**Background**

Indoor shooting ranges train mostly on fixed or rail-bound targets, whose path a shooter soon learns. We are a specialist maker of range equipment and sell through dealers, who also do the repairs. We need a mobile target robot: a low, free-driving base that carries one half-figure target.

**Goals**

- A life-size half figure, at least 450 mm wide, its head ending 1.15 to 1.45 m above the floor.
- Travel in any direction while the figure keeps facing the shooter: at least 1.8 m/s, reached within 1 s.
- Each hit is reported by radio. Dead zones may be 20 mm at the edge and round fixing centres, and 30 mm at the foot.
- Radio control at 100 m in line of sight. The robot must notice walls ahead.
- It stops within 2 m on emergency stop, radio loss or power failure.
- Three hours' running, recharged within 8 hours.
- Users change the target without tools.

**Constraints**

- 100 robots a year; a middle-priced product.
- It passes a 750 mm doorway. At most 40 kg, lifted by two people.
- Level, swept indoor floors without steps, gently uneven by up to 3 mm under one wheel. Fine lead and powder dust.
- The range's ballistic kerb shields everything up to 350 mm. Only the target, its support and its lead may stand higher.
- A 65 N push at 1.2 m must not damage the support.
- Emergency stop to ISO 13850.
- We have a general metal and assembly shop, with suppliers for castings, mouldings, machining, sheet metal, rubber, finishing, electronics and standard drive parts.

---

**1. What the lane asks of the drive**

I plan for 35 kg, or 343 N: 86 N a wheel. Reaching 1.8 m/s in 1 s takes 35 x 1.8 = 63 N. A wheel struck by a bump is designed for five times its load, 430 N.

**2. Four roller wheels in a pinwheel**

Two driven wheels with castors would be cheaper, but must turn the figure before going sideways. Mecanum wheels avoid that, but need slanted rollers and wheels of two hands. I use four identical omni wheels, one near each corner, each axle a quarter turn from the last. Two wheels drive along each axis while the rollers of the other two run free. All four drive on the diagonal or spin the base.

Each 100 mm wheel has two rows of eight rollers. In a single row, the 26 degree gaps would drop the wheel by about 1.2 mm. The second row, half a pitch on, all but fills them. The rollers are natural rubber moulded on brass bushes, turning on 3 mm pins between laser-cut aluminium plates.

**3. Motor beside the wheel, not on its axle**

With two wheels pushing, each needs 63 / 2 x 0.05 = 1.6 N m, and 1.8 m/s needs 344 rpm. A 100 W, 3,000 rpm brushless motor with a 3:1 gearbox and a 16:40 tooth belt gives 0.32 x 7.5 x 0.92 = 2.2 N m at 400 rpm, and 4.4 N m at peak.

A motor in line with the axle would lie 276 mm from the middle, across the skirt at 260 mm. The belt brings it about 133 mm inboard, under the deck. Belt pull at rated torque is 2.2 / 0.0318 = 69 N.

The 12 mm C45 axle runs in two 6001 bearings, 107 mm between centres. The 430 N bump bends it to about 85 MPa at the wheel's keyway (11.2 N m / 132 mm³).

Belts can catch fingers, so each fork carries an aluminium guard. Its plate lies under the outer bearing housing's screws and covers both pulleys from outside. Its rim runs round the wheel pulley, 7 mm clear of the belt. Behind the rim the belt stays open toward the floor, where fingers can still reach it, so the guard must also get a cover from below.

**4. Sprung arms, because each direction depends on two wheels**

On a rigid frame an uneven floor unloads one wheel, and the base veers. Each wheel therefore hangs in a folded 4 mm steel fork, pivoted on bronze sleeves. A 29 N/mm spring, preloaded by 5 mm, pushes 50 mm above the pivot; the axle is 67 mm out.

- Preload at the wheel: 145 x 50 / 67 = 108 N, so the arms rest on their rebound buffers on an even floor.
- Rate at the wheel: 29 x (50 / 67)² = 16 N/mm.
- A 3 mm rise under one wheel is shared by two diagonal arms. They carry 108 + 1.5 x 16 = 132 N each; the other two keep 172 - 132 = 40 N each.

Peak torque lifts the arm about 4 degrees. The upper edge of the polyurethane bump buffer, 58 mm above the pivot, closes its 5 mm gap at about 5 degrees.

**5. A folded deck with the battery sunk through it**

The deck is one sheet of 2 mm steel, folded to 520 mm square. Its skirts are 41 mm deep near the wheels and 108 mm deep in the middle, where lips carry a 5 mm aluminium floor plate. A welded frame would need jigs and dressing; laser and brake suit 100 a year.

The battery case drops through a 212 mm opening, which also gives a hand access to the plugs. A metal case would screen the aerial, so case and lid are ABS. Moulds are a heavy outlay at this volume, spread over several years, and that remains a commercial risk.

**6. A target that lifts out**

The post is a 40 x 2 mm aluminium tube in a steel socket, clamped by two star knobs. The 65 N push acts 934 mm above the upper knob: 60.7 N m / 3,540 mm³ = 17 MPa. It loads that knob with 65 x 1,026 / 92 = 725 N. At 2.5 N m an M6 knob clamps with roughly 2.1 kN, so a web bonded inside the post supports its wall. A folded bearer under the deck spreads the socket's moment.

**7. A board that is its own hit switch**

Vibration sensing could confuse driving shocks with hits. Instead a bullet briefly joins two aluminium foils on a 5 mm foam core. EPDM facings insulate the foils and close behind the bullet. Except at its own clip, each foil stops at least 12 mm from edges and fixing centres, and 25 mm above the foot beside the other foil's clip. Thumb screws, wing nuts and spacers are nylon, so they cannot join the foils.

**8. Supply, stopping and wiring**

A 25.6 V, 20 Ah pack holds 512 Wh, which is 3.4 h at an estimated mean of 150 W. A contactor cuts the drives. At rest, a relay puts a 0.68 ohm resistor across their supply, so the motors also brake when power fails. Two stop-button contacts act on two separate coils.

Motor cables have slack for the swinging arms. Power and link cords loop from a rear panel to the case. The hit cable rises beside the post to two clips. One ranging sensor looks out from each side.

**Making**

- Deck, brackets, forks: laser and brake. Fork bearing seats are milled and reamed after welding, so that they line up.
- Wheel plates, floor plate, rim, panel, foils, foam and facings: laser.
- Axles, hubs, housings, spacers, sleeves and spring fittings: turned, with milling or broaching where needed.
- Rollers, case and lid: moulded.
- Post and socket: sawn tube.
- Belt guards: a laser-cut plate with a bent strip welded on.
- Bought: gear motors, belts, pulleys, bearings, battery, drivers, switchgear, sensors, buffers, knobs and fasteners.

**Assembly and service**

1. Build the roller rows and screw two to each hub.
2. Fit motor, belt, wheel, axle and bearings into each fork, then the belt guard.
3. Hang the fork in its bracket with the spring slack, then drive the preload screw home.
4. Fit handles, panel, socket, sensors and stop button to the deck, then the four corner units.
5. Wire the floor plate on the bench, screw it on from below and join its keyed plugs through the opening.
6. Lower in the closed battery case, screw it down and connect it.
7. Bolt the board to the post, clamp the post and attach the clips.

A dealer replaces a corner as a unit: four deck screws and its plugs, reached with the case out.

**Check against the brief**

Five changes still have to be worked out: diagonal sensors, a wider stance, a stop on the radio control, a belt cover from below and covers for the terminals. The model that follows doesn't have them, and all five hold up its release.

- Figure: met; 500 mm wide, top at 1,306 mm.
- Speed: met by calculation; 400 rpm gives 2.1 m/s along an axis, the slowest direction.
- Facing the shooter in every direction of travel: to be tested; the wheels allow it, but the controller must hold the heading.
- Acceleration: to be tested. Rated torque gives 88 / 35 = 2.5 m/s², or 0.7 s, but needs a friction coefficient of 0.51. Wheels unloaded by a hump may slip: with 40 N on each, even 63 N needs 63 / 80 = 0.79. How the controller limits that slip has to be worked out.
- Dead zones: met; 12 mm, up to 15.5 mm in the corners of the neck, and 25 mm at the foot.
- Hit reports, 100 m radio and wall sensing along the axes: to be tested.
- Wall sensing on the diagonals: missed. Four sensors look along the axes, so diagonals are covered less well. Four more must look out along the diagonals; their places have to be worked out.
- Stopping: to be tested; estimated at 0.9 m along an axis and 1.6 m diagonally.
- Running time: to be tested; 3.4 h estimated.
- Charging: to be tested; 20 Ah / 4 A = 5 h, plus the final taper.
- Target change: met; post and board are changed together, by two knobs and two clips. Hex screws would call for a key and a spanner to put a new board on the same post, so thumb screws and wing nuts hold it. The 60 mm screws leave 60 - 1.6 - 8 - 40 = 10.4 mm of thread for the 8 mm nuts. These have no lock, so the user checks them before each session.
- Doorway: met; 652 mm over the wheels.
- Mass: to be tested; 35 kg estimated, to which the belt guards and the thicker handles add 0.5 kg.
- Lifting: met by calculation for the handle rod; its pins and the deck are to be tested. With 180 N spread over an 85 mm hand, a 6 mm rod would see about 156 MPa, and 304 stainless steel yields at about 205. The 8 mm rod sees 156 x (6 / 8)³ = 66 MPa. Upright, it leaves 11 + 40 - 4 = 47 mm for the hand, where 27 mm would be tight for gloves.
- Uneven floor: met by calculation; 40 N remains on the lightest wheels with the mass centred, and the target in front takes a little of that.
- Kerb: met; the socket ends at 284 mm and the cord loops near 286 mm.
- Push: met by calculation for the post, with 17 MPa where 6063-T6 yields at about 170; the welded socket and deck are to be tested.
- Standing up to that push: missed. About the same push tips the robot: 343 x 0.237 / 1.2 = 68 N, and a little less with the target in front. The wheels must stand further out, into the 98 mm that the doorway leaves; how far has to be worked out.
- Dust: missed at the terminals; the rest is to be tested. The case is sealed, but belts and terminals are open and need cleaning. Lead dust can bridge live terminals, so these must be covered. Powder dust can catch fire at sparking contacts, so contactor, relay, master switch and stop button are dust-tight types.
- ISO 13850: missed. The button rides on the robot, out of reach as it drives, so the radio control needs a second one, with a safety-rated receiver on the robot that drops both coils. The receiver's type, place, aerial and wiring have to be worked out.
- Cost: not costed. Parts, labour and the moulds' share have to be added up for 100 a year to show whether a middle price holds.

Weak spots: there is no parking brake, so the robot needs a level floor. Wheel plates clear the floor by 3 mm at most, and sideways travel meets ledges with 19 mm rollers; what height of floor joint they pass is to be tested. Post, clips and hit cable stand in the line of fire and are replaceable. How many hits the post bears, and whether it throws fragments back at the shooter, must be known before release.

design.py (build123d, millimetres) builds the pieces and their assembly, and ends with product, the parts list, where each made piece names the folder of its shop programs. Its other words: bodies: what moves as one, the first standing still; joins: how the copies of a body hold; joints: a tree, each at 0 in the pose drawn; stops: copies that meet at the end of a range; couples: gears, screws, belts and cables; rolls: how it runs on the floor; springs: their two ends; cables: drawn only; order: each copy with the way it comes from, and how far; show: about six seconds of the product at work; along: threaded on before the wire is fixed; yearly: how many are made in a year; spec: the ratings, loads, sizes and flows of such a product; drives: what moves each axis; tools: tool points with their payload; tolerances: datums, sizes and fits that matter, by piece. Part 1 of 3:

FILE: design.py
import math
from functools import cache

from build123d import *


# Deck: one folded sheet with four skirts
DECK = 520
DECK_Z = 170  # its top above the floor
SHEET = 2  # thickness, and inside bend radius
SKIRT_CORNER, SKIRT_KNEE, SKIRT_DEEP = 41, 74, 108  # depths below the top
SKIRT_SHOULDER, SKIRT_FOOT = 153, 106  # half widths of the deep part
LIP = 28  # turned in at the foot of each skirt
SEAM = 0.3  # between two flanges at a corner
EDGE_BREAK = 0.4  # on the cut edges of all sheet metal that a hand meets; tumbled or milled
BAY, BAY_R = 212, 4  # opening for the case
RIM, RIM_SCREWS = 252, 232
PANEL_SIZE, PANEL_Y, PANEL_SCREWS = (168, 120), 190, (152, 104)
PANEL_WINDOW = (132, 104)  # in the deck
POWER_AT, LINK_AT, MASTER_AT = (48, 155), (-52, 155), (-48, 216)  # on the panel
POWER_D, SIGNAL_D = 20, 12  # threads of the round sockets
SOCKET_FRONT, SOCKET_BACK, PLUG_L = 9.5, 10, 34  # round connectors, from the panel's back
MASTER_CUT = (28.7, 22)
SENSOR_Z, SENSOR_D = 79, 18
STOP_AT, STOP_D, STOP_DEEP = (-70, 122), 22, 47  # x and z on the rear skirt
CHARGE_AT = (70, 140)
BRANCH_AT, BRANCH_D, BRANCH_DEEP, BRANCH_TAG = ((-22, 140), (22, 140)), 12, 32, (5.7, 24)  # fuse holders of the logic and charge leads
CLEAR = {3: 3.4, 4: 4.5, 5: 5.5, 6: 6.6}  # clearance holes, ISO 273
CLINCH = {4: (5.4, 7.9), 5: (6.4, 8.7)}  # shank and body of the clinch nuts
WELD_NUT = {5: (7, 10, 4), 6: (8, 11, 5)}  # DIN 929: pilot, spanner, height

# Floor plate and what stands on it. In a corner's own frame u runs out along the arm and v out along the axle.
FLOOR_T, FLOOR_SPAN, FLOOR_ARM = 5, 500, 208
FLOOR_Z = DECK_Z - SKIRT_DEEP
FLOOR_SCREWS = [(242, -80), (242, 80)]  # u and v
FLOOR_DRAIN = 20  # also clears the scar of the case's sprue
MOTOR_NOTCH = (72, 50)  # its width, and the v at which it ends
DRIVER_AT, DRIVER_SCREWS = (152, 10), 88
DRIVER_PLUGS = {"power": (-22, 0), "CAN in": (-34, -18), "CAN out": (-34, 18), "phases": (-2, 15), "encoder": (24, 15)}
DRIVER_H, DRIVER_PLUG_H = 27, 10
GEAR_X, BUS_Y, INLET_Y, RELAY_Y, CONTACTOR_Y, GEAR_SCREWS = 63, 125, 153, 178, 211, 66  # switchgear
BUS_H, INLET_H, RELAY_H, CONTACTOR_H = 22, 16, 30, 44
INLET_PLUG_X, INLET_PLUG, INLET_NOSE, INLET_GRIP, INLET_TERMINALS = -17, (22, 12, 18), (19, 9, 10), 0.06, {"minus": -1, "plus": 19}  # the keyed plug between deck and floor plate
RELAY_TERMINALS, RELAY_COIL = {"NC": -19, "NO": -7, "COM": 6}, (22, 6)
CONTACTOR_STUDS, CONTACTOR_COIL = 18, 12
PRECHARGE_Y, PRECHARGE_T, PRECHARGE_LEAD_X = -10, 8, 4  # on the contactor's top
RESISTOR_AT, RESISTOR_H = (-60, 214), 16  # brake resistor
BUS_WAYS, BUS_PITCH = 7, (7.5, 16)
PCB_T, PCB_CORNER, PCB_HOLE, STANDOFF_H = 1.6, 2, 3.2, 8
CONTROL_SIZE, CONTROL_AT, CONTROL_SCREWS = (100, 70), (-165, 62), (90, 60)
CONTROL_PLUGS = {"right sensor": (-33, 29), "rear sensor": (-20, 29), "link": (-5.5, 29), "coil": (8, 29), "stop": (19, 29), "supply": (32, 29),
                 "left sensor": (-33, -29), "front sensor": (-20, -29), "CAN": (-5, -29), "relay": (10, -29), "stop 2": (22, -29)}
PLUG_SERIES = {"JST PH": (2, 6), "JST XH": (2.5, 7), "Molex Micro-Fit": (3, 10), "JST VH": (3.96, 11)}  # pitch and height of the boards' sockets
CONTROL_SERIES = {**dict.fromkeys(CONTROL_PLUGS, "JST XH"), "supply": "JST VH", "stop": "Molex Micro-Fit", "stop 2": "Molex Micro-Fit",
                  "relay": "JST PH", "CAN": "JST PH"}  # a plug fits only a socket with its own pin-out

# Swing arm. The fork's sizes are taken from the axle.
AXLE_U, AXLE_Z, ARM_V = 276, 50, 184
PLATE = 4  # thickness, and inside bend radius
FORK_W, FORK_TOP = 90, 45
WEB_FRONT, WEB_BACK, INNER_LEG_BACK = -33, -163, -100
NOSE_TOP = FORK_TOP - 2.5 * PLATE  # half a thickness clear of the bend
FORK_NOSE = [(WEB_FRONT, NOSE_TOP), (10, NOSE_TOP), (37, -11), (28, -26), (-36, -26), (-83, 0)]
FORK_FINGER = [(-87, 16), (-106, 28), (-150, 28), (WEB_BACK, 22)]
PIVOT_X, PIVOT_Z = -67, 26
FACED, FACED_D = 0.5, 80  # milled off each leg after welding, so that the two housings sit parallel
SWING = 7  # degrees that five times the wheel's load lifts the arm, a millimetre into its bump buffer; rated torque uses 2 of them, peak torque 4
TAB, TAB_PLAY = 16, 0.2  # tabs that locate the welded plates
MOTOR_PLATE_Y, MOTOR_PLATE_R, MOTOR_SLIDE = 10, 31, 4
MOTOR_BOLTS = (0, 90, 180)  # degrees down from the axle's side: a socket reaches these past the belt; the top thread lies behind the fork's leg and stays empty
BRACKET_U, BRACKET_L, BRACKET_SCREWS = 176, 120, (86, 64)
END_WALL = 68  # depth of the bracket's ends; they stand clear of the fork until a buffer is spent
BRACKET_SCREWS_U = 174
CHEEK_GAP = 1.5  # between fork and bracket
BRACKET_W = FORK_W + 2 * (CHEEK_GAP + PLATE)
BRACKET_Z = DECK_Z - SHEET
CHEEK = [(55.7, -98), (46, -108), (20, -108), (-17, -74), (-20, -50), (-55.7, -28)]  # from the middle of the bracket's top
SLEEVE_D, SLEEVE_BORE, SLEEVE_L, SLEEVE_FLANGE, SLEEVE_FLANGE_T, SLEEVE_PLAY = 14, 6.1, 8, 18, 2, 0.07  # the cheek has 0.5 of play under each flange
PIVOT_BOLT, PIVOT_BOLT_L = 6, 14
PIVOT_NUT_D, PIVOT_NUT_PLAY, PIVOT_NUT_L, PIVOT_NUT_HEAD, PIVOT_NUT_T = 10, 0.1, 3.7, 15, 2  # its flat head clears the belt

# Suspension, on one line inside the bracket: preload screw, guide, spring round the bump buffer, seat, lug, rebound buffer
SPRING_Z, SPRING_OD, SPRING_WIRE, SPRING_COILS, SPRING_FITTED, SPRING_FREE = 76, 28, 4, 6.5, 66, 71  # 29 N/mm, preloaded a little over the wheel's load
REBOUND_D, REBOUND_L, REBOUND_PLATE, REBOUND_STUD, REBOUND_STUD_L = 20, 20, 2, 6, 15
BUMP_D, BUMP_BORE, BUMP_L, BUMP_GAP = 16, 6.5, 25, 5  # ISO 10069
LUG_T, LUG_W = 6, 40
SEAT_T, SEAT_PILOT, SEAT_PILOT_L, SEAT_NOSE, SEAT_BORE = 4, 19.5, 7, 1, 6.2
GUIDE_TIP, GUIDE_PIN, GUIDE_PIN_L, GUIDE_BORE_L = 17, 6.6, 15, 14  # its taper lets the spring lean as the arm swings
GUIDE_L = SPRING_FITTED - SEAT_PILOT_L - BUMP_GAP - BUMP_L
PRELOAD_SCREW, PRELOAD_SCREW_L = 6, 30  # the spring is slack until this is driven home
REAR_WALL_X, FRONT_WALL_X = (BRACKET_U - AXLE_U + s * (BRACKET_L / 2 - PLATE) for s in (-1, 1))  # their inner faces
LUG_X = FRONT_WALL_X - REBOUND_L - LUG_T

# Axle and its bearings
BEARING_BORE, BEARING_OD, BEARING_W = 12, 28, 8  # 6001-2RS
BEARING_SEAT = BEARING_OD - 0.02  # near the middle of N7
HOUSING_SIDE, HOUSING_TIP, HOUSING_R, HOUSING_T = 25, 35, 3, 6  # sides and cut corners, from the axis
HOUSING_BOSS, HOUSING_H, HOUSING_PCD, HOUSING_SCREW = 36, 13, 56, 4
HOUSING_SPIGOT, HOUSING_SPIGOT_L, HOUSING_BORE, HOUSING_RELIEF, SPIGOT_PLAY = 25, 3, 20, 24, 0.05
LEAD_IN = 0.5
AXLE_D, AXLE_L, AXLE_CHAMFER = BEARING_BORE, 134, 1
BEARING_SPAN = FORK_W + 2 * (HOUSING_H - FACED)  # over both bearings
GROOVE_D, GROOVE_W, END_PLAY = 11.5, 1.1, 0.3  # DIN 471
GROOVE_Z = BEARING_SPAN / 2 + END_PLAY
KEY_B, KEY_L, KEY_SHAFT, KEY_HUB = 4, 20, 2.5, 1.8  # DIN 6885
KEY_Z = (-6, 22)  # from the axle's middle
SPACER_D, SPACER_BORE = 17, 12.2

# Roller wheel
WHEEL_D, ROLLERS, ROW_PITCH, WHEEL_V = 100, 8, 21, 175
ROLLER_D, ROLLER_L, ROLLER_EDGE = 19, 18, 0.8  # the bush stands out at both ends, and keeps the rubber off the notch when the wheel pulls
ROLLER_SHORE = 80  # Shore A: it gives 0.8 under the wheel's load
ROLLER_R = (WHEEL_D - ROLLER_D) / 2
BUSH_D, BUSH_WALL, BUSH_L = 5, 0.9, 20.6
PIN_D, PIN_L, PIN_PLAY = 3, 26, 0.2
SIDE_T, MIDDLE_T, STAR_D = 2, 3, 94
ROW_T = MIDDLE_T + 2 * SIDE_T
NOTCH_W, NOTCH_ROOT, NOTCH_R = 21.4, 30.2, 2
RIVET_D, RIVET_HOLE, RIVET_R = 2.5, 2.6, 43
HUB_D, HUB_SPIGOT, HUB_PCD, HUB_SCREWS, HUB_NOSE, HUB_PLAY = 56, 32, 46, 3, 13, 0.2
HUB_FLANGE = ROW_PITCH - ROW_T
ROW_TURN = 180 / HUB_SCREWS + 60 / ROLLERS  # puts the second row's rollers between those of the first

# Belt drive, HTD 5M
PITCH, BELT_W, BELT_TEETH, WHEEL_TEETH, MOTOR_TEETH = 5, 15, 82, 40, 16  # pitch and teeth
BELT_BACK, BELT_LAND = 1.17, 0.57
BELT_TOOTH = [(0.58, 1.94), (1.07, 1.61), (1.44, 0.97), (1.8, 0)]
PULLEY_HUB_L, PULLEY_FLANGE_T, PULLEY_FACE = 8, 1.5, 17
PULLEY_L = PULLEY_HUB_L + 2 * PULLEY_FLANGE_T + PULLEY_FACE
PULLEY_V = WHEEL_V + HUB_FLANGE / 2 + HUB_NOSE
BELT_V = PULLEY_V + PULLEY_HUB_L + PULLEY_FLANGE_T + PULLEY_FACE / 2
BELT_RISE = 3  # degrees from the axle up to the motor
R_WHEEL, R_MOTOR = (n * PITCH / (2 * math.pi) for n in (WHEEL_TEETH, MOTOR_TEETH))
BELT_RUN = BELT_TEETH * PITCH / 2
for _ in range(20):
    BELT_LEAN = math.atan((R_WHEEL - R_MOTOR) / BELT_RUN)
    BELT_RUN = (BELT_TEETH * PITCH - math.pi * (R_WHEEL + R_MOTOR)) / 2 - BELT_LEAN * (R_WHEEL - R_MOTOR)
CENTRES = BELT_RUN / math.cos(BELT_LEAN)
MOTOR_X, MOTOR_Z = -CENTRES * math.cos(math.radians(BELT_RISE)), CENTRES * math.sin(math.radians(BELT_RISE))
GEARBOX_D, GEARBOX_L, MOTOR_D, MOTOR_L, ENCODER_D, ENCODER_L = 56, 42, 57, 76, 44, 20
MOTOR_PILOT, MOTOR_PCD, MOTOR_SHAFT, MOTOR_SHAFT_L, MOTOR_FLAT = 26, 44, 10, 37, 1
MOTOR_RPM, MOTOR_NM, GEARBOX_RATIO, EFFICIENCY = 3000, 0.32, 3, 0.92
RATIO = GEARBOX_RATIO * WHEEL_TEETH / MOTOR_TEETH
INNER_SPACER_L = WHEEL_V - HUB_FLANGE / 2 - ROW_T - (ARM_V - BEARING_SPAN / 2 + BEARING_W) - END_PLAY
OUTER_SPACER_L = ARM_V + BEARING_SPAN / 2 - BEARING_W - PULLEY_V - PULLEY_L - END_PLAY
GUARD_R, GUARD_BACK, GUARD_RIM = 42, 31, 37  # round the wheel pulley: radius, straight run back toward the fork's web, and depth of the rim
GUARD_TAIL = [(0, 4), (-92, 4), (-112, 26), (-152, 26), (-152, -26), (0, -26)]  # passes under the bracket's cheek and covers the motor pulley

# Folding handles
HANDLE_X, HANDLE_Y, HANDLE_SPAN, HANDLE_REACH, HANDLE_ROD, HANDLE_BEND = 174, 242, 116, 40, 8, 12
EYE_END, EYE_L, EYE_PIN = 4.5, 11, 3  # the flattened ends
HANDLE_POST_D, HANDLE_POST_H, HANDLE_POST_R, HANDLE_PIVOT = 12, 15.5, 3.5, 11
HANDLE_SLOT, HANDLE_SLOT_FLOOR, HANDLE_STUD, HANDLE_STUD_L = 4, 1, 5, 10
HANDLE_IN, HANDLE_OUT = -100, 114  # degrees from upright: on the deck, on the deck's edge
HANDLE_POSE = (40, HANDLE_OUT, -20, -20)  # front left, front right, rear right, rear left

# Socket, post and target board
SOCKET, SOCKET_WALL, SOCKET_R, SOCKET_H, SOCKET_Y = 45, 2, 4, 110, -203
FOOT_SIZE, FOOT_SCREWS = (114, 76), (97, 54)
FOOT_DRAIN = 20
BEARER_L, BEARER_W, BEARER_H = 216, 82, 25  # carries the post's moment to the front arm brackets
KNOB_Z, KNOB_D, KNOB_H, KNOB_STUD, KNOB_STUD_L = (24, 92), 32, 21, 6, 12  # heights above the foot; DIN 6336
KNOB_PLATE_W, KNOB_PLATE_T, KNOB_PLATE_Z = SOCKET - 2 * SOCKET_R, 6, 4  # the socket's tapped front
POST, POST_WALL, POST_R, POST_L = 40, 2, 3, 1110  # wall and length
BRACE_T, BRACE_GAP, BRACE_Z = 8, 0.15, 4  # web in the post's foot that takes the knobs' thrust
CAP_TIGHT = 0.08
POST_Y = SOCKET_Y + SOCKET / 2 - SOCKET_WALL - POST / 2  # pressed against the socket's back wall
POST_Z = DECK_Z + PLATE
BOARD_Z = 550
BOARD_LEFT = [(-50, 0), (-143, 110), (-200, 310), (-250, 350), (-250, 590)]
BOARD_CROWN = [(-221, 620), (-183, 639), (-154, 648), (-124, 655), (-96, 719), (-30, 752), (85, 726), (129, 631), (195, 592)]  # arcs: through, to
BOARD_RIGHT = [(250, 540), (245, 327), (165, 145), (50, 0)]
BOARD_BOLTS = (36, 713)
BOARD_SPACER_D, BOARD_SPACER_L = 12, 8  # keeps the bolt from crushing the foam
CORE_T, FOIL_T, FACING_T, FOIL_INSET, FOIL_CLEAR = 5, 0.2, 1.5, 12, 24
BOARD_T = CORE_T + 2 * (FOIL_T + FACING_T)
BOARD_Y = POST_Y - POST / 2 - BOARD_T / 2
CLIP_X, CLIP_W, CLIP_BITE, CLIP_TAIL, CLIP_SLEEVE, CLIP_NOTCH = (-36, 26), 8, 11, 48, 14, (10, 13)

# Case for battery and hit counter
CASE_W, CASE_L, CASE_CORNER, CASE_H, CASE_WALL = 182, 188, 12, 118, 3  # depth and wall
LID_H, LID_TROUGH, LID_RAISED, LID_EDGE = 20, 18, 28, 5  # front band, middle and rear, above the case's rim
LID_BAND, LID_STEP, LID_RAMP_X = -37, (10, 19), 45  # y at which the band ends and the step rises; right of this x a ramp takes the step's place
SCOOP_X, SCOOP_W, SCOOP_FLARE, SCOOP_L = -17, 34, 12, 32  # a sloping channel in the step
VENT_AT, VENT_D, VENT_HOLE = (-39, 49), 11, 6
CASE_ROUND, TROUGH_ROUND, LID_BLEND = 5, 2.5, 20  # outside radii: corners of case and lid, brink of the lid's trough, its shallow kinks
NOTCH_ROUND, ROOT_ROUND = CASE_WALL / 2, 1  # inside corners between two walls, and at the root of a boss
DRAFT, BOSS_DRAFT = 1, 0.6  # degrees
LID_SCREWS, LID_BOSS, LID_SEAT = (144, 116), 9, 2
LID_RECESS_D, LID_RECESS = 17.5, 1.5
SEAL_ID, SEAL_OD, SEAL_T, SEAL_RUBBER, SEAL_SQUEEZED = 4.3, 16, 1, 1.5, 1.25  # sealing washers under the lid's screws
CASE_BOSS, CASE_FEET, INSERT_DEEP = 13, (154, 60), 14
GRIP_WALL, GRIP_SQUEEZE, SPOT_RIM = 2, 0.4, 2  # round a strain relief
GASKET_T, GASKET_SQUEEZED = 2, 1.4
VOLTS = 25.6  # eight lithium iron phosphate cells in series
BATTERY_SIZE, BATTERY_PLUG, FUSE_AT = (127, 174, 105), (-14, 10), (21, 10)  # outlet and main fuse lie on its top
PAD_SIZE, PAD_SQUEEZED, PADS = (12, 40, 6), 4.2, [(-44, -62), (44, -62), (-54, 12), (45, 62)]  # one of them lies in front of the hit board and one beside it
PAD_RIBS, PAD_RIB_PITCH = 5, 8
LEAD_CORD, POWER_CORD, POWER_CORE = (3.8, 8, 7.3), (10, 16, 14.4), 3.8  # cord, hole and flats of the strain reliefs; the power cord is 2 x 4 mm2
LINK_ENTRY, HIT_ENTRY = (-35, 88), (-10, 70)  # y and height on the right wall
POWER_ENTRY = (58, 12)  # x and height on the lid's back
HIT_SIZE, HIT_AT, HIT_SCREWS = (98, 50), (-13, 61, 16), (88, 40)
HIT_PLUGS = {"link": -24, "target": 26}  # along its front edge
LID_Z = FLOOR_Z + CASE_H
PAD_Z = CASE_WALL + BATTERY_SIZE[2] + PAD_SQUEEZED - CASE_H  # tips of the lid's ribs, from the case's rim

UP = (Align.CENTER, Align.CENTER, Align.MIN)
DOWN = (Align.CENTER, Align.CENTER, Align.MAX)


def grid(size, x=0, y=0):
    """The corners of a rectangular hole pattern."""
    return [(x + i * size[0] / 2, y + j * size[1] / 2) for j in (-1, 1) for i in (-1, 1)]


def upright(points, z):
    return [Pos(x, y, z) for x, y in points]


def hanging(points, z):
    return [Pos(x, y, z) * Rot(180, 0, 0) for x, y in points]


def round_four(points):
    """Points of a corner's frame, in all four corners."""
    return [tuple(Vector(*p).rotate(Axis.Z, 180 + 90 * k))[:2] for k in range(4) for p in points]


def turned(profile):
    """A solid of revolution about z from points (radius, z)."""
    with BuildPart() as piece:
        with BuildSketch(Plane.XZ):
            Polygon(*profile, align=None)
        revolve(axis=Axis.Z)
    return piece.part


def folded(width, depth, t):
    """Section of a sheet folded down at both sides and in again at the given depth; its top lies on the x axis."""
    with BuildSketch() as section:
        with Locations((0, -depth / 2)):
            RectangleRounded(width, depth, 2 * t)
            RectangleRounded(width - 2 * t, depth - 2 * t, t, mode=Mode.SUBTRACT)
    return section.sketch


def outline(points, radius=0, keep=()):
    """A polygon with rounded corners; the corners named in keep stay sharp."""
    with BuildSketch() as shape:
        with BuildLine():
            Polyline(*points, close=True)
        make_face()
        if radius:
            fillet([v for v in shape.vertices() if all(math.dist((v.X, v.Y), p) > 0.01 for p in keep)], radius)
    return shape.sketch


# ---------------------------------------------------------------- chassis

def skirt(half):
    """The front skirt with its lip; half is its half width at the corners."""
    bend = DECK / 2 - 2.5 * SHEET  # the bend stops short of the corner
    side = [(bend, 0), (bend, -2.5 * SHEET), (half, -2.5 * SHEET), (half, -SKIRT_CORNER), (SKIRT_SHOULDER, -SKIRT_CORNER), (SKIRT_FOOT, -SKIRT_KNEE), (SKIRT_FOOT, -SKIRT_DEEP)]
    with BuildPart() as flange:
        with BuildSketch(Plane.YZ):
            add(folded(DECK, SKIRT_DEEP, SHEET))
        extrude(amount=half, both=True)
        with BuildSketch(Plane.XZ.offset(DECK / 2 - LIP)):
            add(outline(side + [(-x, z) for x, z in side[::-1]]))
        extrude(amount=LIP, mode=Mode.INTERSECT)
    return flange.part


BRACKET_HOLES = round_four(grid(BRACKET_SCREWS, BRACKET_SCREWS_U, ARM_V))
HANDLE_HOLES = [(x + s * HANDLE_SPAN / 2, y) for x, y in grid((2 * HANDLE_X, 2 * HANDLE_Y)) for s in (-1, 1)]
COVER_HOLES = grid((RIM_SCREWS, RIM_SCREWS)) + grid(PANEL_SCREWS, 0, PANEL_Y)
FOOT_HOLES = grid(FOOT_SCREWS, 0, SOCKET_Y)
FLOOR_HOLES = round_four(FLOOR_SCREWS)
DRIVER_HOLES = round_four([(DRIVER_AT[0] + s * DRIVER_SCREWS / 2, DRIVER_AT[1]) for s in (-1, 1)])
GEAR_HOLES = [(x + s * GEAR_SCREWS / 2, y) for x, y in (*[(GEAR_X, y) for y in (BUS_Y, INLET_Y, RELAY_Y, CONTACTOR_Y)], RESISTOR_AT) for s in (-1, 1)]
CONTROL_HOLES = grid(CONTROL_SCREWS, *CONTROL_AT)


def make_deck():
    with BuildPart() as deck:
        Box(DECK - 5 * SHEET, DECK - 5 * SHEET, SHEET, align=DOWN)
        with PolarLocations(0, 2):
            add(skirt(DECK / 2))  # front and rear skirts lap over the ends of the side ones
        with PolarLocations(0, 2, 90):
            add(skirt(DECK / 2 - SHEET - SEAM))
        with BuildSketch():
            RectangleRounded(BAY, BAY, BAY_R)
            with Locations((0, PANEL_Y)):
                RectangleRounded(*PANEL_WINDOW, 4)
            with Locations(*BRACKET_HOLES, *HANDLE_HOLES):
                Circle(CLEAR[5] / 2)
            with Locations(*COVER_HOLES):
                Circle(CLINCH[4][0] / 2)
            with Locations(*FOOT_HOLES):
                Circle(CLEAR[5] / 2 + 0.25)
        extrude(amount=-SHEET, mode=Mode.SUBTRACT)
        with BuildSketch(Plane.XY.offset(-SKIRT_DEEP)):
            with Locations(*FLOOR_HOLES):
                Circle(CLINCH[5][0] / 2)
        extrude(amount=SHEET, mode=Mode.SUBTRACT)
        with BuildSketch(Plane.XZ, Plane.YZ):
            with Locations((0, SENSOR_Z - DECK_Z)):
                Circle(SENSOR_D / 2 + 0.2)
        extrude(amount=DECK, both=True, mode=Mode.SUBTRACT)
        with BuildSketch(Plane.XZ):
            for (x, z), d in ((STOP_AT, STOP_D), (CHARGE_AT, SIGNAL_D), *[(at, BRANCH_D) for at in BRANCH_AT]):
                with Locations((x, z - DECK_Z)):
                    Circle(d / 2 + 0.2)
        extrude(amount=-DECK, mode=Mode.SUBTRACT)
    return deck.part


def make_post_bearer():
    with BuildPart() as bearer:
        with BuildSketch(Plane.YZ):
            add(folded(BEARER_W, DECK_Z, SHEET))
            Rectangle(BEARER_W, 2 * BEARER_H, mode=Mode.INTERSECT)
        extrude(amount=BEARER_L / 2, both=True)
        with GridLocations(*FOOT_SCREWS, 2, 2):
            Hole(CLINCH[5][0] / 2)
    return bearer.part


def make_floor_plate():
    width, end = MOTOR_NOTCH
    with BuildPart() as plate:
        with BuildSketch() as cross:
            Rectangle(FLOOR_SPAN, FLOOR_ARM)
            Rectangle(FLOOR_ARM, FLOOR_SPAN)
            with PolarLocations(0, 4):
                with Locations((FLOOR_ARM / 2, end)):
                    Rectangle(width, FLOOR_ARM, align=(Align.MIN, Align.MIN), mode=Mode.SUBTRACT)  # the motors swing here
            fillet(cross.vertices(), 6)
            Circle(FLOOR_DRAIN / 2, mode=Mode.SUBTRACT)
            for places, d in ((FLOOR_HOLES + grid(CASE_FEET), CLEAR[5]), (DRIVER_HOLES + GEAR_HOLES, 4), (CONTROL_HOLES, 3)):
                with Locations(*places):
                    Circle(d / 2, mode=Mode.SUBTRACT)
        extrude(amount=FLOOR_T)
    return plate.part


def make_rim():
    with BuildPart() as rim:
        with BuildSketch():
            RectangleRounded(RIM, RIM, 4)
            RectangleRounded(BAY, BAY, BAY_R, mode=Mode.SUBTRACT)
            with GridLocations(RIM_SCREWS, RIM_SCREWS, 2, 2):
                Circle(CLEAR[4] / 2 + 0.25, mode=Mode.SUBTRACT)
        extrude(amount=SHEET)
    return rim.part


def make_switch_panel():
    with BuildPart() as panel:
        with BuildSketch():
            RectangleRounded(*PANEL_SIZE, 4)
            with GridLocations(*PANEL_SCREWS, 2, 2):
                Circle(CLEAR[4] / 2 + 0.25, mode=Mode.SUBTRACT)
            for (x, y), d in ((POWER_AT, POWER_D), (LINK_AT, SIGNAL_D)):
                with Locations((x, y - PANEL_Y)):
                    Circle(d / 2 + 0.1, mode=Mode.SUBTRACT)
            with Locations((MASTER_AT[0], MASTER_AT[1] - PANEL_Y)):
                Rectangle(*MASTER_CUT, mode=Mode.SUBTRACT)
        extrude(amount=SHEET)
    return panel.part


def make_handle():
    """Pivots about x and stands along y."""
    r, half, flat_end = HANDLE_ROD / 2, HANDLE_SPAN / 2, EYE_L - EYE_END
    round_again = flat_end + 1.2 * HANDLE_ROD
    with BuildPart() as handle:
        with BuildLine() as path:
            FilletPolyline((-half, round_again), (-half, HANDLE_REACH), (half, HANDLE_REACH), (half, round_again), radius=HANDLE_BEND)
        with BuildSketch(Plane.XZ.offset(-round_again)):
            with Locations((-half, 0)):
                Circle(r)
        sweep(path=path.line)
        for x in (-half, half):
            with BuildSketch(Plane((x, flat_end, 0), (0, 0, 1), (0, 1, 0))) as flat:
                SlotOverall(1.96 * HANDLE_ROD, 0.4 * HANDLE_ROD)
            extrude(amount=-EYE_L)
            with BuildSketch(Plane((x, round_again, 0), (0, 0, 1), (0, 1, 0)), mode=Mode.PRIVATE) as rod:
                Circle(r)
            loft([flat.sketch.face(), rod.sketch.face()], ruled=True)
        Cylinder(EYE_PIN / 2, 2 * HANDLE_SPAN, rotation=(0, 90, 0), mode=Mode.SUBTRACT)
    return handle.part


def make_handle_post():
    with BuildPart() as post:
        Cylinder(HANDLE_POST_D / 2, HANDLE_POST_H, align=UP)
        fillet(post.edges().sort_by(Axis.Z)[-1], HANDLE_POST_R)
        Cylinder(HANDLE_STUD / 2, HANDLE_STUD_L, align=DOWN)
        chamfer(post.edges().sort_by(Axis.Z)[0], LEAD_IN)
        with Locations((0, 0, HANDLE_SLOT_FLOOR)):
            Box(HANDLE_SLOT, 2 * HANDLE_POST_D, HANDLE_POST_H, align=UP, mode=Mode.SUBTRACT)
        with Locations((0, 0, HANDLE_PIVOT)):
            Cylinder(EYE_PIN / 2, 2 * HANDLE_POST_D, rotation=(0, 90, 0), mode=Mode.SUBTRACT)
    return post.part


# ---------------------------------------------------------------- swing arm

BRACKET_PIVOT = (AXLE_U + PIVOT_X - BRACKET_U, AXLE_Z + PIVOT_Z - BRACKET_Z)
HOUSING_HOLES = [(HOUSING_PCD / 2 * math.cos(a), HOUSING_PCD / 2 * math.sin(a)) for a in map(math.radians, (90, 210, 330))]


def make_arm_bracket():
    long, wide = BRACKET_L / 2 - 2.5 * PLATE, BRACKET_W / 2 - 2.5 * PLATE
    neck = [(CHEEK[-1][0], -2.5 * PLATE), (-long, -2.5 * PLATE), (-long, 0), (long, 0), (long, -2.5 * PLATE), (CHEEK[0][0], -2.5 * PLATE)]
    with BuildPart() as cheeks:
        with BuildSketch(Plane.YZ):
            add(folded(BRACKET_W, DECK_Z, PLATE))
        extrude(amount=BRACKET_L, both=True)
        with BuildSketch(Plane.XZ):
            add(outline(neck + CHEEK, 6, neck))
            with Locations(BRACKET_PIVOT):
                Circle(SLEEVE_D / 2, mode=Mode.SUBTRACT)
        extrude(amount=BRACKET_W, both=True, mode=Mode.INTERSECT)
    with BuildPart() as bracket:
        with BuildSketch(Plane.XZ):  # the end walls, which bear the spring and the rebound buffer
            add(folded(BRACKET_L, DECK_Z, PLATE))
            Rectangle(BRACKET_L, 2 * END_WALL, mode=Mode.INTERSECT)
        extrude(amount=wide, both=True)
        with Locations((-BRACKET_L / 2, 0, AXLE_Z + SPRING_Z - BRACKET_Z)):
            Cylinder(WELD_NUT[PRELOAD_SCREW][0] / 2, 3 * PLATE, rotation=(0, 90, 0), mode=Mode.SUBTRACT)
        add(cheeks.part)
        with Locations(*grid(BRACKET_SCREWS, BRACKET_SCREWS_U - BRACKET_U)):
            Cylinder(WELD_NUT[5][0] / 2, PLATE, align=DOWN, mode=Mode.SUBTRACT)
    return bracket.part


def folded_fork():
    step = FORK_W / 2 - 2.5 * PLATE
    with BuildPart() as blank:
        for back, rest, start, width in ((WEB_BACK, FORK_FINGER, step, -step - FORK_W / 2), (INNER_LEG_BACK, [(INNER_LEG_BACK, 16)], step, FORK_W)):
            top = [(back, FORK_TOP), (WEB_FRONT, FORK_TOP)]
            with BuildSketch(Plane.XZ.offset(start)):  # the outer leg arches over the motor pulley; the inner one ends before the motor
                add(outline(top + FORK_NOSE + rest, 4, top + FORK_NOSE[:1]))
            extrude(amount=width)
    with BuildPart() as fork:
        with BuildSketch(Plane.YZ):
            with Locations((0, FORK_TOP)):
                add(folded(FORK_W, DECK_Z, PLATE))
        extrude(amount=-WEB_BACK, both=True)
        add(blank.part, mode=Mode.INTERSECT)
        with BuildSketch(Plane.XZ):
            Circle(HOUSING_SPIGOT / 2)
            with Locations(*HOUSING_HOLES):
                Circle(HOUSING_SCREW / 2)  # tapped
            with Locations((PIVOT_X, PIVOT_Z)):
                Circle(PIVOT_NUT_D / 2)
        extrude(amount=FORK_W, both=True, mode=Mode.SUBTRACT)
        with BuildSketch(Plane.XY.offset(FORK_TOP)):
            with Locations((MOTOR_X, MOTOR_PLATE_Y + PLATE / 2)):
                Rectangle(2 * TAB + TAB_PLAY, PLATE + TAB_PLAY)
            with Locations((LUG_X + LUG_T / 2, 0)):
                Rectangle(LUG_T + TAB_PLAY, TAB + TAB_PLAY)
        extrude(amount=-PLATE, mode=Mode.SUBTRACT)
    return fork.part


def make_fork():
    with BuildPart() as fork:
        add(folded_fork())
        with BuildSketch(Plane.XZ.offset(FORK_W / 2), Plane.XZ.offset(FACED - FORK_W / 2)):  # the seats of the two bearing housings
            Circle(FACED_D / 2)
        extrude(amount=-FACED, mode=Mode.SUBTRACT)
    return fork.part


def make_motor_plate():
    """The motor slides in its slots to tighten the belt."""
    top = FORK_TOP - PLATE - MOTOR_Z
    with BuildPart() as plate:
        with BuildSketch():
            Circle(MOTOR_PLATE_R)
            add(outline([(-MOTOR_PLATE_R, 0), (MOTOR_PLATE_R, 0), (MOTOR_PLATE_R - 3, top), (3 - MOTOR_PLATE_R, top)]))
            Rectangle(2 * TAB, top + PLATE, align=(Align.CENTER, Align.MIN))
            SlotCenterToCenter(MOTOR_SLIDE, MOTOR_PILOT + 0.3, mode=Mode.SUBTRACT)
            with Locations(*[Vector(MOTOR_PCD / 2, 0).rotate(Axis.Z, 180 + a) for a in MOTOR_BOLTS]):
                SlotCenterToCenter(MOTOR_SLIDE, CLEAR[5], mode=Mode.SUBTRACT)
        extrude(amount=PLATE)
    return plate.part


def make_spring_lug():
    rise = SPRING_Z - FORK_TOP
    with BuildPart() as lug:
        with BuildSketch():
            Circle(LUG_W / 2)
            Rectangle(LUG_W, rise, align=(Align.CENTER, Align.MAX))
            Rectangle(TAB, rise + PLATE, align=(Align.CENTER, Align.MAX))
            Circle(REBOUND_STUD / 2, mode=Mode.SUBTRACT)  # tapped
        extrude(amount=LUG_T)
    return lug.part


def make_spring():
    with BuildPart() as spring:
        Cylinder(SPRING_OD / 2, SPRING_FITTED, align=UP)
        Cylinder(SPRING_OD / 2 - SPRING_WIRE, SPRING_FITTED, align=UP, mode=Mode.SUBTRACT)
    return spring.part


def make_spring_seat():
    """Sits on the end of the rebound buffer's stud."""
    with BuildPart() as seat:
        Cylinder(SPRING_OD / 2, SEAT_T, align=UP)
        Cylinder(SEAT_PILOT / 2, SEAT_T + SEAT_PILOT_L, align=UP)
        chamfer(seat.edges().sort_by(Axis.Z)[-1], SEAT_NOSE)
        Hole(SEAT_BORE / 2)
    return seat.part


def make_spring_guide():
    """Rides on the tip of the preload screw, and carries the bump buffer on its pin."""
    with BuildPart() as guide:
        Cylinder(SPRING_OD / 2, SEAT_T, align=UP)
        Cylinder(SEAT_PILOT / 2, SEAT_T + SEAT_PILOT_L, align=UP)
        with Locations((0, 0, SEAT_T + SEAT_PILOT_L)):
            Cone(SEAT_PILOT / 2, GUIDE_TIP / 2, GUIDE_L - SEAT_PILOT_L, align=UP)
        Cylinder(GUIDE_PIN / 2, SEAT_T + GUIDE_L + GUIDE_PIN_L, align=UP)
        chamfer(guide.edges().sort_by(Axis.Z)[-1], SEAT_NOSE)
        Cylinder(SEAT_BORE / 2, GUIDE_BORE_L, align=UP, mode=Mode.SUBTRACT)
        chamfer(guide.edges().group_by(Axis.Z)[0].sort_by(SortBy.RADIUS)[0], SEAT_NOSE)
    return guide.part


def make_pivot_sleeve():
    """Pushed in through the bracket's cheek, which runs on it, and clamped to the fork by its bolt."""
    with BuildPart() as sleeve:
        Cylinder((SLEEVE_D - SLEEVE_PLAY) / 2, SLEEVE_L, align=UP)
        chamfer(sleeve.edges().sort_by(Axis.Z)[0], LEAD_IN)
        with Locations((0, 0, SLEEVE_L)):
            Cylinder(SLEEVE_FLANGE / 2, SLEEVE_FLANGE_T, align=DOWN)
        Hole(SLEEVE_BORE / 2)
    return sleeve.part


def make_pivot_nut():
    """Welded into the fork's leg from inside; it gives the pivot bolt one diameter of thread."""
    with BuildPart() as nut:
        Cylinder(PIVOT_NUT_HEAD / 2, PIVOT_NUT_T, align=DOWN)
        Cylinder((PIVOT_NUT_D - PIVOT_NUT_PLAY) / 2, PIVOT_NUT_L, align=UP)
        chamfer(nut.edges().sort_by(Axis.Z)[-1], LEAD_IN)
        Hole(PIVOT_BOLT / 2)  # tapped
    return nut.part


def make_guard_plate():
    """Lies under the heads of the outer housing's screws, and covers both pulleys from outside."""
    with BuildPart() as plate:
        with BuildSketch():
            Circle(GUARD_R)
            Rectangle(GUARD_BACK, 2 * GUARD_R, align=(Align.MAX, Align.CENTER))
            add(outline(GUARD_TAIL, 4))
            Circle(HOUSING_BOSS / 2 + 0.5, mode=Mode.SUBTRACT)
            with Locations(*HOUSING_HOLES):
                Circle(CLEAR[HOUSING_SCREW] / 2, mode=Mode.SUBTRACT)
        extrude(amount=SHEET)
    return plate.part


def make_guard_rim():
    """A strip bent round the wheel pulley, open toward the fork's web."""
    with BuildPart() as rim:
        with BuildSketch():
            Circle(GUARD_R)
            Rectangle(GUARD_BACK, 2 * GUARD_R, align=(Align.MAX, Align.CENTER))
            Circle(GUARD_R - SHEET, mode=Mode.SUBTRACT)
            Rectangle(2 * GUARD_R, 2 * (GUARD_R - SHEET), align=(Align.MAX, Align.CENTER), mode=Mode.SUBTRACT)
        extrude(amount=GUARD_RIM)
    return rim.part


def housing_outline():
    with BuildSketch() as flange:
        RegularPolygon(HOUSING_SIDE, 3, major_radius=False, rotation=90)
        RegularPolygon(HOUSING_TIP, 3, major_radius=False, rotation=-90, mode=Mode.INTERSECT)
        fillet(flange.vertices(), HOUSING_R)
    return flange.sketch


def make_bearing_housing():
    seat, r = HOUSING_H - BEARING_W, BEARING_SEAT / 2
    with BuildPart() as housing:
        extrude(housing_outline(), HOUSING_T)
        Cylinder(HOUSING_BOSS / 2, HOUSING_H, align=UP)
        Cylinder((HOUSING_SPIGOT - SPIGOT_PLAY) / 2, HOUSING_SPIGOT_L, align=DOWN)
        chamfer(housing.edges().sort_by(Axis.Z)[0], LEAD_IN)
        Hole(HOUSING_BORE / 2)
        add(turned([(0, seat - 1), (HOUSING_RELIEF / 2, seat - 1), (HOUSING_RELIEF / 2, seat), (r, seat), (r, HOUSING_H - LEAD_IN), (r + LEAD_IN, HOUSING_H), (0, HOUSING_H)]), mode=Mode.SUBTRACT)
        with Locations(*HOUSING_HOLES):
            Hole(CLEAR[HOUSING_SCREW] / 2)
    return housing.part


# ---------------------------------------------------------------- wheel

def make_axle():
    with BuildPart() as axle:
        Cylinder(AXLE_D / 2, AXLE_L)
        chamfer(axle.edges().filter_by(GeomType.CIRCLE), AXLE_CHAMFER)
        with BuildSketch(Plane.XY.offset(GROOVE_Z), Plane.XY.offset(-GROOVE_Z - GROOVE_W)):
            Circle(AXLE_D)
            Circle(GROOVE_D / 2, mode=Mode.SUBTRACT)
        extrude(amount=GROOVE_W, mode=Mode.SUBTRACT)
        with BuildSketch(Plane.YZ.offset(AXLE_D / 2 - KEY_SHAFT)):
            with Locations(*[(0, z) for z in KEY_Z]):
                SlotOverall(KEY_L, KEY_B, rotation=90)
        extrude(amount=KEY_SHAFT, mode=Mode.SUBTRACT)
    return axle.part


def spacer(length):
    with BuildPart() as tube:
        Cylinder(SPACER_D / 2, length, align=UP)
        Hole(SPACER_BORE / 2)
        chamfer(tube.edges().filter_by(GeomType.CIRCLE).group_by(SortBy.RADIUS)[0], LEAD_IN)
    return tube.part


def make_inner_spacer():
    return spacer(INNER_SPACER_L)


def make_outer_spacer():
    return spacer(OUTER_SPACER_L)


HUB_ANGLES = [turn + k * 360 / HUB_SCREWS for turn in (0, ROW_TURN) for k in range(HUB_SCREWS)]


def make_wheel_hub():
    with BuildPart() as hub:
        Cylinder(HUB_D / 2, HUB_FLANGE)
        with Locations((0, 0, -HUB_FLANGE / 2 - ROW_T)):
            Cylinder(HUB_SPIGOT / 2, ROW_T + HUB_FLANGE + HUB_NOSE, align=UP)
        Hole(AXLE_D / 2)
        ends = hub.edges().filter_by(GeomType.CIRCLE).group_by(Axis.Z)
        chamfer(ends[0] + ends[-1], LEAD_IN)
        Box(AXLE_D / 2 + KEY_HUB, KEY_B, 2 * HUB_D, align=(Align.MIN, Align.CENTER, Align.CENTER), mode=Mode.SUBTRACT)
        with Locations(*[Rot(0, 0, a) * Pos(HUB_PCD / 2, 0) for a in HUB_ANGLES]):
            Hole(2)  # M4
    return hub.part


def wheel_star():
    """The outline that all three plates of a row share."""
    with BuildSketch() as star:
        Circle(STAR_D / 2)
        with PolarLocations(NOTCH_ROOT + ROLLER_D, ROLLERS):
            RectangleRounded(2 * ROLLER_D, NOTCH_W, NOTCH_R, mode=Mode.SUBTRACT)
        fillet([v for v in star.vertices() if math.hypot(v.X, v.Y) > STAR_D / 2 - 0.1 and abs(v.Y) > 0.1], 1.5)
        Circle((HUB_SPIGOT + HUB_PLAY) / 2, mode=Mode.SUBTRACT)
        with PolarLocations(HUB_PCD / 2, HUB_SCREWS):
            Circle(CLEAR[4] / 2, mode=Mode.SUBTRACT)
        with PolarLocations(RIVET_R, ROLLERS, 180 / ROLLERS):
            Circle(RIVET_HOLE / 2, mode=Mode.SUBTRACT)
    return star.sketch


def make_wheel_side_plate():
    with BuildPart() as plate:
        extrude(wheel_star(), SIDE_T)
    return plate.part


def make_wheel_middle_plate():
    with BuildPart() as plate:
        with BuildSketch():
            add(wheel_star())
            with PolarLocations(ROLLER_R, ROLLERS):
                Rectangle(PIN_D + PIN_PLAY, PIN_L + 2 * PIN_PLAY, mode=Mode.SUBTRACT)  # the side plates shut the pins in
        extrude(amount=MIDDLE_T)
    return plate.part


def make_roller():
    """Its tread is an arc of the wheel's circle."""
    end, half = math.sqrt(WHEEL_D**2 - ROLLER_L**2) / 2 - ROLLER_R, ROLLER_L / 2
    with BuildPart() as roller:
        with BuildSketch(Plane.XZ) as section:
            with BuildLine():
                Polyline((end, -half), (BUSH_D / 2, -half), (BUSH_D / 2, half), (end, half))
                ThreePointArc((end, half), (ROLLER_D / 2, 0), (end, -half))
            make_face()
            fillet(section.vertices().group_by(Axis.X)[-1], ROLLER_EDGE)
        revolve(axis=Axis.Z)
    return roller.part


def make_roller_bush():
    with BuildPart() as bush:
        Cylinder(BUSH_D / 2, BUSH_L)
        Hole(BUSH_D / 2 - BUSH_WALL)
    return bush.part


# ---------------------------------------------------------------- socket, post and board

def square_tube(side, wall, r):
    with BuildSketch() as section:
        RectangleRounded(side, side, r)
        RectangleRounded(side - 2 * wall, side - 2 * wall, r - wall, mode=Mode.SUBTRACT)
    return section.sketch


def make_socket_foot():
    with BuildPart() as foot:
        with BuildSketch():
            RectangleRounded(*FOOT_SIZE, 6)
            Circle(FOOT_DRAIN / 2, mode=Mode.SUBTRACT)
            with GridLocations(*FOOT_SCREWS, 2, 2):
                Circle(CLEAR[5] / 2 + 0.25, mode=Mode.SUBTRACT)
        extrude(amount=PLATE)
    return foot.part


def make_socket_tube():
    with BuildPart() as tube:
        extrude(square_tube(SOCKET, SOCKET_WALL, SOCKET_R), SOCKET_H)
        with BuildSketch(Plane.XZ):
            with Locations(*[(0, z) for z in KNOB_Z]):
                Circle(KNOB_STUD / 2 + 1)
        extrude(amount=SOCKET, mode=Mode.SUBTRACT)
    return tube.part


def make_knob_plate():
    with BuildPart() as plate:
        with BuildSketch():
            with Locations((0, (SOCKET_H + KNOB_PLATE_Z) / 2)):
                RectangleRounded(KNOB_PLATE_W, SOCKET_H - KNOB_PLATE_Z, 2)
            with Locations(*[(0, z) for z in KNOB_Z]):
                Circle(KNOB_STUD / 2, mode=Mode.SUBTRACT)  # tapped
        extrude(amount=KNOB_PLATE_T)
    return plate.part


POST_HOLES = [BOARD_Z + z - POST_Z for z in BOARD_BOLTS]


def make_post():
    with BuildPart() as post:
        extrude(square_tube(POST, POST_WALL, POST_R), POST_L)
        with BuildSketch(Plane.XZ):
            with Locations(*[(0, z) for z in POST_HOLES]):
                Circle(CLEAR[6] / 2)
        extrude(amount=POST, both=True, mode=Mode.SUBTRACT)
    return post.part


def make_post_brace():
    with BuildPart() as brace:
        with BuildSketch():
            with Locations((0, (SOCKET_H + BRACE_Z) / 2)):
                RectangleRounded(POST - 2 * (POST_WALL + BRACE_GAP), SOCKET_H - BRACE_Z, 3)
        extrude(amount=BRACE_T)
    return brace.part


@cache
def figure():
    """The half figure: head, shoulders and tapering body."""
    arcs = [BOARD_LEFT[-1], *BOARD_CROWN, BOARD_RIGHT[0]]
    with BuildSketch() as shape:
        with BuildLine():
            Polyline(*BOARD_RIGHT, *BOARD_LEFT)
            for k in range(0, len(arcs) - 1, 2):
                ThreePointArc(*arcs[k:k + 3])
        make_face()
    return shape.sketch


def layer(thickness, notched):
    with BuildPart() as sheet:
        with BuildSketch():
            add(figure())
            with Locations(*[(0, z) for z in BOARD_BOLTS]):
                Circle(BOARD_SPACER_D / 2 + 0.3, mode=Mode.SUBTRACT)
            if notched:
                with Locations(*[(x, 0) for x in CLIP_X]):
                    RectangleRounded(CLIP_NOTCH[0], 2 * CLIP_NOTCH[1], 1, mode=Mode.SUBTRACT)  # bares the foil for a clip
        extrude(amount=thickness)
    return sheet.part


def make_board_core():
    return layer(CORE_T, False)


def make_board_facing():
    return layer(FACING_T, True)


def foil(tab_x, other_x):
    """Kept back from the edge, the bolts and the other clip's notch, so that only a bullet joins the two foils; a tab runs down to its own clip."""
    outward = math.copysign(1, other_x)
    with BuildPart() as sheet:
        with BuildSketch():
            add(figure())
            offset(amount=-FOIL_INSET, kind=Kind.INTERSECTION)
            with Locations((tab_x, 0)):
                Rectangle(CLIP_NOTCH[0] + 4, 2 * FOIL_INSET, align=(Align.CENTER, Align.MIN))
            with Locations((other_x + outward * (BOARD_RIGHT[-1][0] - CLIP_NOTCH[0] / 2 - FOIL_INSET), 0)):
                Rectangle(2 * BOARD_RIGHT[-1][0], CLIP_NOTCH[1] + FOIL_INSET, align=(Align.CENTER, Align.MIN), mode=Mode.SUBTRACT)
            with Locations(*[(0, z) for z in BOARD_BOLTS]):
                Circle(FOIL_CLEAR / 2, mode=Mode.SUBTRACT)
        extrude(amount=FOIL_T)
    return sheet.part


def make_front_foil():
    return foil(*CLIP_X)


def make_rear_foil():
    return foil(*CLIP_X[::-1])


# ---------------------------------------------------------------- case

def case_plan(inset=0):
    with BuildSketch() as plan:
        Rectangle(CASE_W - 2 * inset, CASE_L - 2 * inset)
        chamfer(plan.vertices(), CASE_CORNER - inset * (2 - math.sqrt(2)))
    return plan.sketch


def cord_outline(cord):
    """The two flats keep a strain relief from turning."""
    _, hole, flats = cord
    with BuildSketch() as shape:
        Circle(hole / 2)
        Rectangle(hole, flats, mode=Mode.INTERSECT)
    return shape.sketch


def with_cord_holes(moulding, cord, places):
    """Each lies behind a spot face that thins the wall to GRIP_WALL."""
    with BuildPart() as piece:
        add(moulding)
        with BuildSketch(*places):
            add(cord_outline(cord))
        extrude(amount=-CASE_WALL, mode=Mode.SUBTRACT)
        with Locations(*places):
            Cylinder(cord[1] / 2 + SPOT_RIM, CASE_WALL, align=UP, mode=Mode.SUBTRACT)
    return piece.part


def boss(d, height, draft=DRAFT):
    """Stands on z = 0, and is d across at its tip."""
    return turned([(0, 0), (d / 2 + height * math.tan(math.radians(draft)), 0), (d / 2, height), (0, height)])


def spot_face(half_width, from_rim):
    return half_width - from_rim * math.tan(math.radians(DRAFT)) - CASE_WALL + GRIP_WALL


LEAD_HOLES = [Location((spot_face(CASE_W / 2, CASE_H - z), y, z), (0, 90, 0)) for y, z in (LINK_ENTRY, HIT_ENTRY)]
POWER_HOLE = Location((POWER_ENTRY[0], spot_face(CASE_L / 2, POWER_ENTRY[1]), POWER_ENTRY[1]), (-90, 0, 0))


def case_body(inset):
    """The case's outside, or the room that lies inset within it."""
    with BuildPart() as body:
        with BuildSketch(Plane.XY.offset(CASE_H)):
            add(case_plan(inset))
        extrude(amount=inset - CASE_H, taper=DRAFT)
        fillet(body.edges().group_by(Axis.Z)[1], CASE_ROUND - inset)
        fillet(body.edges().group_by(Axis.Z)[0], NOTCH_ROUND + CASE_WALL - inset)
    return body.part


def case_moulding():
    with BuildPart() as case:
        add(case_body(0))
        add(case_body(CASE_WALL), mode=Mode.SUBTRACT)
        with GridLocations(*LID_SCREWS, 2, 2):  # four hollow pillars guide the battery and take the lid's screws
            add(boss(CASE_BOSS, CASE_H, BOSS_DRAFT))
        fillet(case.edges(Select.NEW).group_by(Axis.Z)[-1], ROOT_ROUND)
        with GridLocations(*LID_SCREWS, 2, 2):
            add(boss(CASE_BOSS - 4.2, CASE_H - INSERT_DEEP - CASE_WALL, BOSS_DRAFT), mode=Mode.SUBTRACT)
        fillet(case.edges(Select.LAST).group_by(Axis.Z)[-1], ROOT_ROUND)
        with Locations(*upright(grid(LID_SCREWS), CASE_H)):
            CounterBoreHole(2.5, LID_BOSS / 2 + 0.3, LID_SEAT, INSERT_DEEP)  # M4 insert under the lid's pilot
        with GridLocations(*CASE_FEET, 2, 2):
            add(boss(CASE_BOSS - 1, INSERT_DEEP + 2))
        fillet(case.edges(Select.NEW).group_by(Axis.Z)[-1], ROOT_ROUND)
        with GridLocations(*CASE_FEET, 2, 2):
            Cylinder(3, INSERT_DEEP - 1, align=UP, mode=Mode.SUBTRACT)  # M5 insert
    return case.part


def make_case():
    return with_cord_holes(case_moulding(), LEAD_CORD, LEAD_HOLES)

def lid_trough(inset):
    """The hollow across the lid, between front band, ramp and step; the scoop runs out of it, up through the step."""
    shift, rise = inset * 0.4, LID_RAISED - LID_TROUGH  # a sloping face moves in by the shift
    floor, front, foot = LID_TROUGH - inset, LID_BAND + LID_H - LID_TROUGH - shift, LID_STEP[0] + shift
    low, high = -0.5, 1.5  # the walls run from under the floor to over the lid, in heights of the step
    slope, top = Vector(0, SCOOP_L, rise), floor + high * rise
    with BuildPart() as trough:
        with BuildSketch(Plane.YZ):
            add(outline([(front - k * rise, floor + k * rise) for k in (high, low)] + [(foot + k * (LID_STEP[1] - LID_STEP[0]), floor + k * rise) for k in (low, high)]))
        extrude(amount=CASE_W, both=True)
        split(bisect_by=Plane((LID_RAMP_X + shift, 0, floor), z_dir=(-1, 0, 1)))
        with BuildSketch(Plane(Vector(SCOOP_X, foot, floor) + slope * low, (1, 0, 0), (0, -1, 0))):
            add(outline([(side * (SCOOP_W / 2 + shift + k * SCOOP_FLARE), k * rise) for side, k in ((-1, low), (1, low), (1, high), (-1, high))]))
        extrude(amount=(high - low) * slope.length, dir=slope)
        fillet(trough.edges(Select.NEW).sort_by(lambda edge: edge.bounding_box().size.Z)[-2:], CASE_ROUND - inset)  # the scoop's mouth
        with BuildSketch(Plane.YZ) as bed:
            add(outline([(front - high * rise, floor), (foot, floor), (foot + high * SCOOP_L, top), (front - high * rise, top)]))
            fillet(bed.vertices().group_by(Axis.Y)[0].sort_by(Axis.X)[-1], LID_BLEND)
        extrude(amount=CASE_W, both=True, mode=Mode.INTERSECT)
        fillet([edge for edge in trough.edges() if edge.center().Z < top - 0.1 and edge.center().X > 0.1 - CASE_W], NOTCH_ROUND + inset)
    return trough.part


@cache
def lid_body(inset):
    """The lid's outside, or the room that lies inset within it."""
    back, band, raised = CASE_L / 2, LID_H - inset, LID_RAISED - inset
    with BuildPart() as body:
        extrude(case_plan(inset), 2 * LID_RAISED, taper=DRAFT)
        with BuildSketch(Plane.YZ) as side:
            add(outline([(-back, 0), (back, 0), (back, raised), (LID_STEP[0], raised), (LID_BAND, band), (-back, band)]))
            fillet([v for v in side.vertices() if abs(v.X) < back], LID_BLEND)
        extrude(amount=CASE_W, both=True, mode=Mode.INTERSECT)
        top = body.faces().filter_by(lambda face: face.normal_at().Z > 0.5)
        chamfer(top.edges().filter_by(lambda edge: edge.length < CASE_W - CASE_CORNER), LID_EDGE - inset * 0.6)
        fillet(body.edges() - body.edges().group_by(Axis.Z)[0], CASE_ROUND - inset)
        add(lid_trough(inset), mode=Mode.SUBTRACT)
        fillet(body.edges(Select.NEW), max(TROUGH_ROUND - inset, NOTCH_ROUND))
    return body.part


LID_SEATS = [(x, y, (LID_RAISED if y > 0 else LID_H) - LID_RECESS) for x, y in grid(LID_SCREWS)]


def lid_screw_hole(x, y, seat):
    return Pos(x, y, -LID_SEAT) * boss(CLEAR[4], seat + LID_SEAT, BOSS_DRAFT)


def lid_vent_hole():
    return Pos(*VENT_AT, LID_RAISED - CASE_WALL) * boss(VENT_HOLE, CASE_WALL)


def lid_moulding():
    with BuildPart() as under:
        add(lid_body(CASE_WALL / 2))
        Box(CASE_W, CASE_L, CASE_H, align=DOWN)
    with BuildPart() as ribs:  # they hold the battery down through its pads
        with BuildSketch(Plane.XY.offset(PAD_Z)):
            with Locations(*PADS):
                with GridLocations(0, PAD_RIB_PITCH, 1, PAD_RIBS):
                    Rectangle(PAD_SIZE[0], CASE_WALL / 2)
        extrude(amount=LID_RAISED - PAD_Z, taper=-BOSS_DRAFT)
        add(under.part, mode=Mode.INTERSECT)
    with BuildPart() as lid:
        add(lid_body(0))
        add(lid_body(CASE_WALL), mode=Mode.SUBTRACT)
        Box(CASE_W, CASE_L, GASKET_SQUEEZED, align=UP, mode=Mode.SUBTRACT)
        tops = [Pos(x, y, seat + LID_RECESS) * Rot(180, 0, 0) for x, y, seat in LID_SEATS]
        with Locations(*tops):
            add(boss(LID_RECESS_D + CASE_WALL, LID_RECESS + CASE_WALL))
        with Locations(*hanging(grid(HIT_SCREWS, *HIT_AT[:2]), LID_RAISED)):
            add(boss(8, LID_RAISED - HIT_AT[2]))
        add([top * boss(LID_BOSS, top.position.Z + LID_SEAT, BOSS_DRAFT) for top in tops])
        fillet([face.edges().sort_by(Axis.Z)[-1] for face in lid.faces().filter_by(GeomType.CONE)], ROOT_ROUND)
        with Locations(*tops):
            add(boss(LID_RECESS_D, LID_RECESS), mode=Mode.SUBTRACT)
        add([lid_vent_hole(), *[lid_screw_hole(*seat) for seat in LID_SEATS]], mode=Mode.SUBTRACT)
        with Locations(*upright(grid(HIT_SCREWS, *HIT_AT[:2]), HIT_AT[2])):
            Cylinder(2, LID_RAISED - CASE_WALL - HIT_AT[2], align=UP, mode=Mode.SUBTRACT)  # M3 insert
        add(ribs.part)
        fillet([edge for edge in lid.edges(Select.NEW) if not LID_STEP[0] < edge.center().Y < LID_STEP[1] + CASE_WALL], CASE_WALL / 4)  # the ribs under the step stand on its rounds
    return lid.part


def make_case_lid():
    return with_cord_holes(lid_moulding(), POWER_CORD, [POWER_HOLE])


def make_lid_gasket():
    with BuildPart() as gasket:
        with BuildSketch() as frame:
            add(case_plan())
            add(case_plan(CASE_WALL), mode=Mode.SUBTRACT)
            fillet(frame.face().outer_wire().vertices(), CASE_ROUND)
            fillet(frame.face().inner_wires().vertices(), CASE_ROUND - CASE_WALL)
        extrude(amount=GASKET_T)
    return gasket.part


def make_battery_pad():
    with BuildPart() as pad:
        with BuildSketch():
            RectangleRounded(*PAD_SIZE[:2], 3)
        extrude(amount=PAD_SIZE[2])
    return pad.part


def circuit_board(size, screws):
    with BuildPart() as board:
        with BuildSketch():
            RectangleRounded(*size, PCB_CORNER)
            with GridLocations(*screws, 2, 2):
                Circle(PCB_HOLE / 2, mode=Mode.SUBTRACT)
        extrude(amount=PCB_T)
    return board.part


def make_controller_board():
    return circuit_board(CONTROL_SIZE, CONTROL_SCREWS)


def make_hit_board():
    return circuit_board(HIT_SIZE, HIT_SCREWS)


# ---------------------------------------------------------------- bought drive parts

def make_gearbox():
    with BuildPart() as box:
        Cylinder(GEARBOX_D / 2, GEARBOX_L, align=DOWN)
        chamfer(box.edges().filter_by(GeomType.CIRCLE), LEAD_IN)
        Cylinder(MOTOR_PILOT / 2, 3, align=UP)
        Cylinder(MOTOR_SHAFT / 2 + 0.05, 30, mode=Mode.SUBTRACT)
        with PolarLocations(MOTOR_PCD / 2, 4):
            Cylinder(2.5, 10, align=DOWN, mode=Mode.SUBTRACT)
    return box.part


PHASE_OUTLET = (0, -MOTOR_D / 2 - 4, 10 - GEARBOX_L - MOTOR_L)
ENCODER_OUTLET = (0, -ENCODER_D / 2 - 4, -GEARBOX_L - MOTOR_L - ENCODER_L / 2)


def make_motor():
    with BuildPart() as motor:
        with Locations((0, 0, -GEARBOX_L)):
            Cylinder(MOTOR_D / 2, MOTOR_L, align=DOWN)
        chamfer(motor.edges().filter_by(GeomType.CIRCLE), 1.5)
        with Locations(PHASE_OUTLET):
            Box(14, 8, 10, align=(Align.CENTER, Align.MIN, Align.CENTER))
    return motor.part


def make_encoder():
    with BuildPart() as cap:
        with Locations((0, 0, -GEARBOX_L - MOTOR_L)):
            Cylinder(ENCODER_D / 2, ENCODER_L, align=DOWN)
        fillet(cap.edges().sort_by(Axis.Z)[0], 3)
        with Locations(ENCODER_OUTLET):
            Box(18, 8, 6, align=(Align.CENTER, Align.MIN, Align.CENTER))
    return cap.part
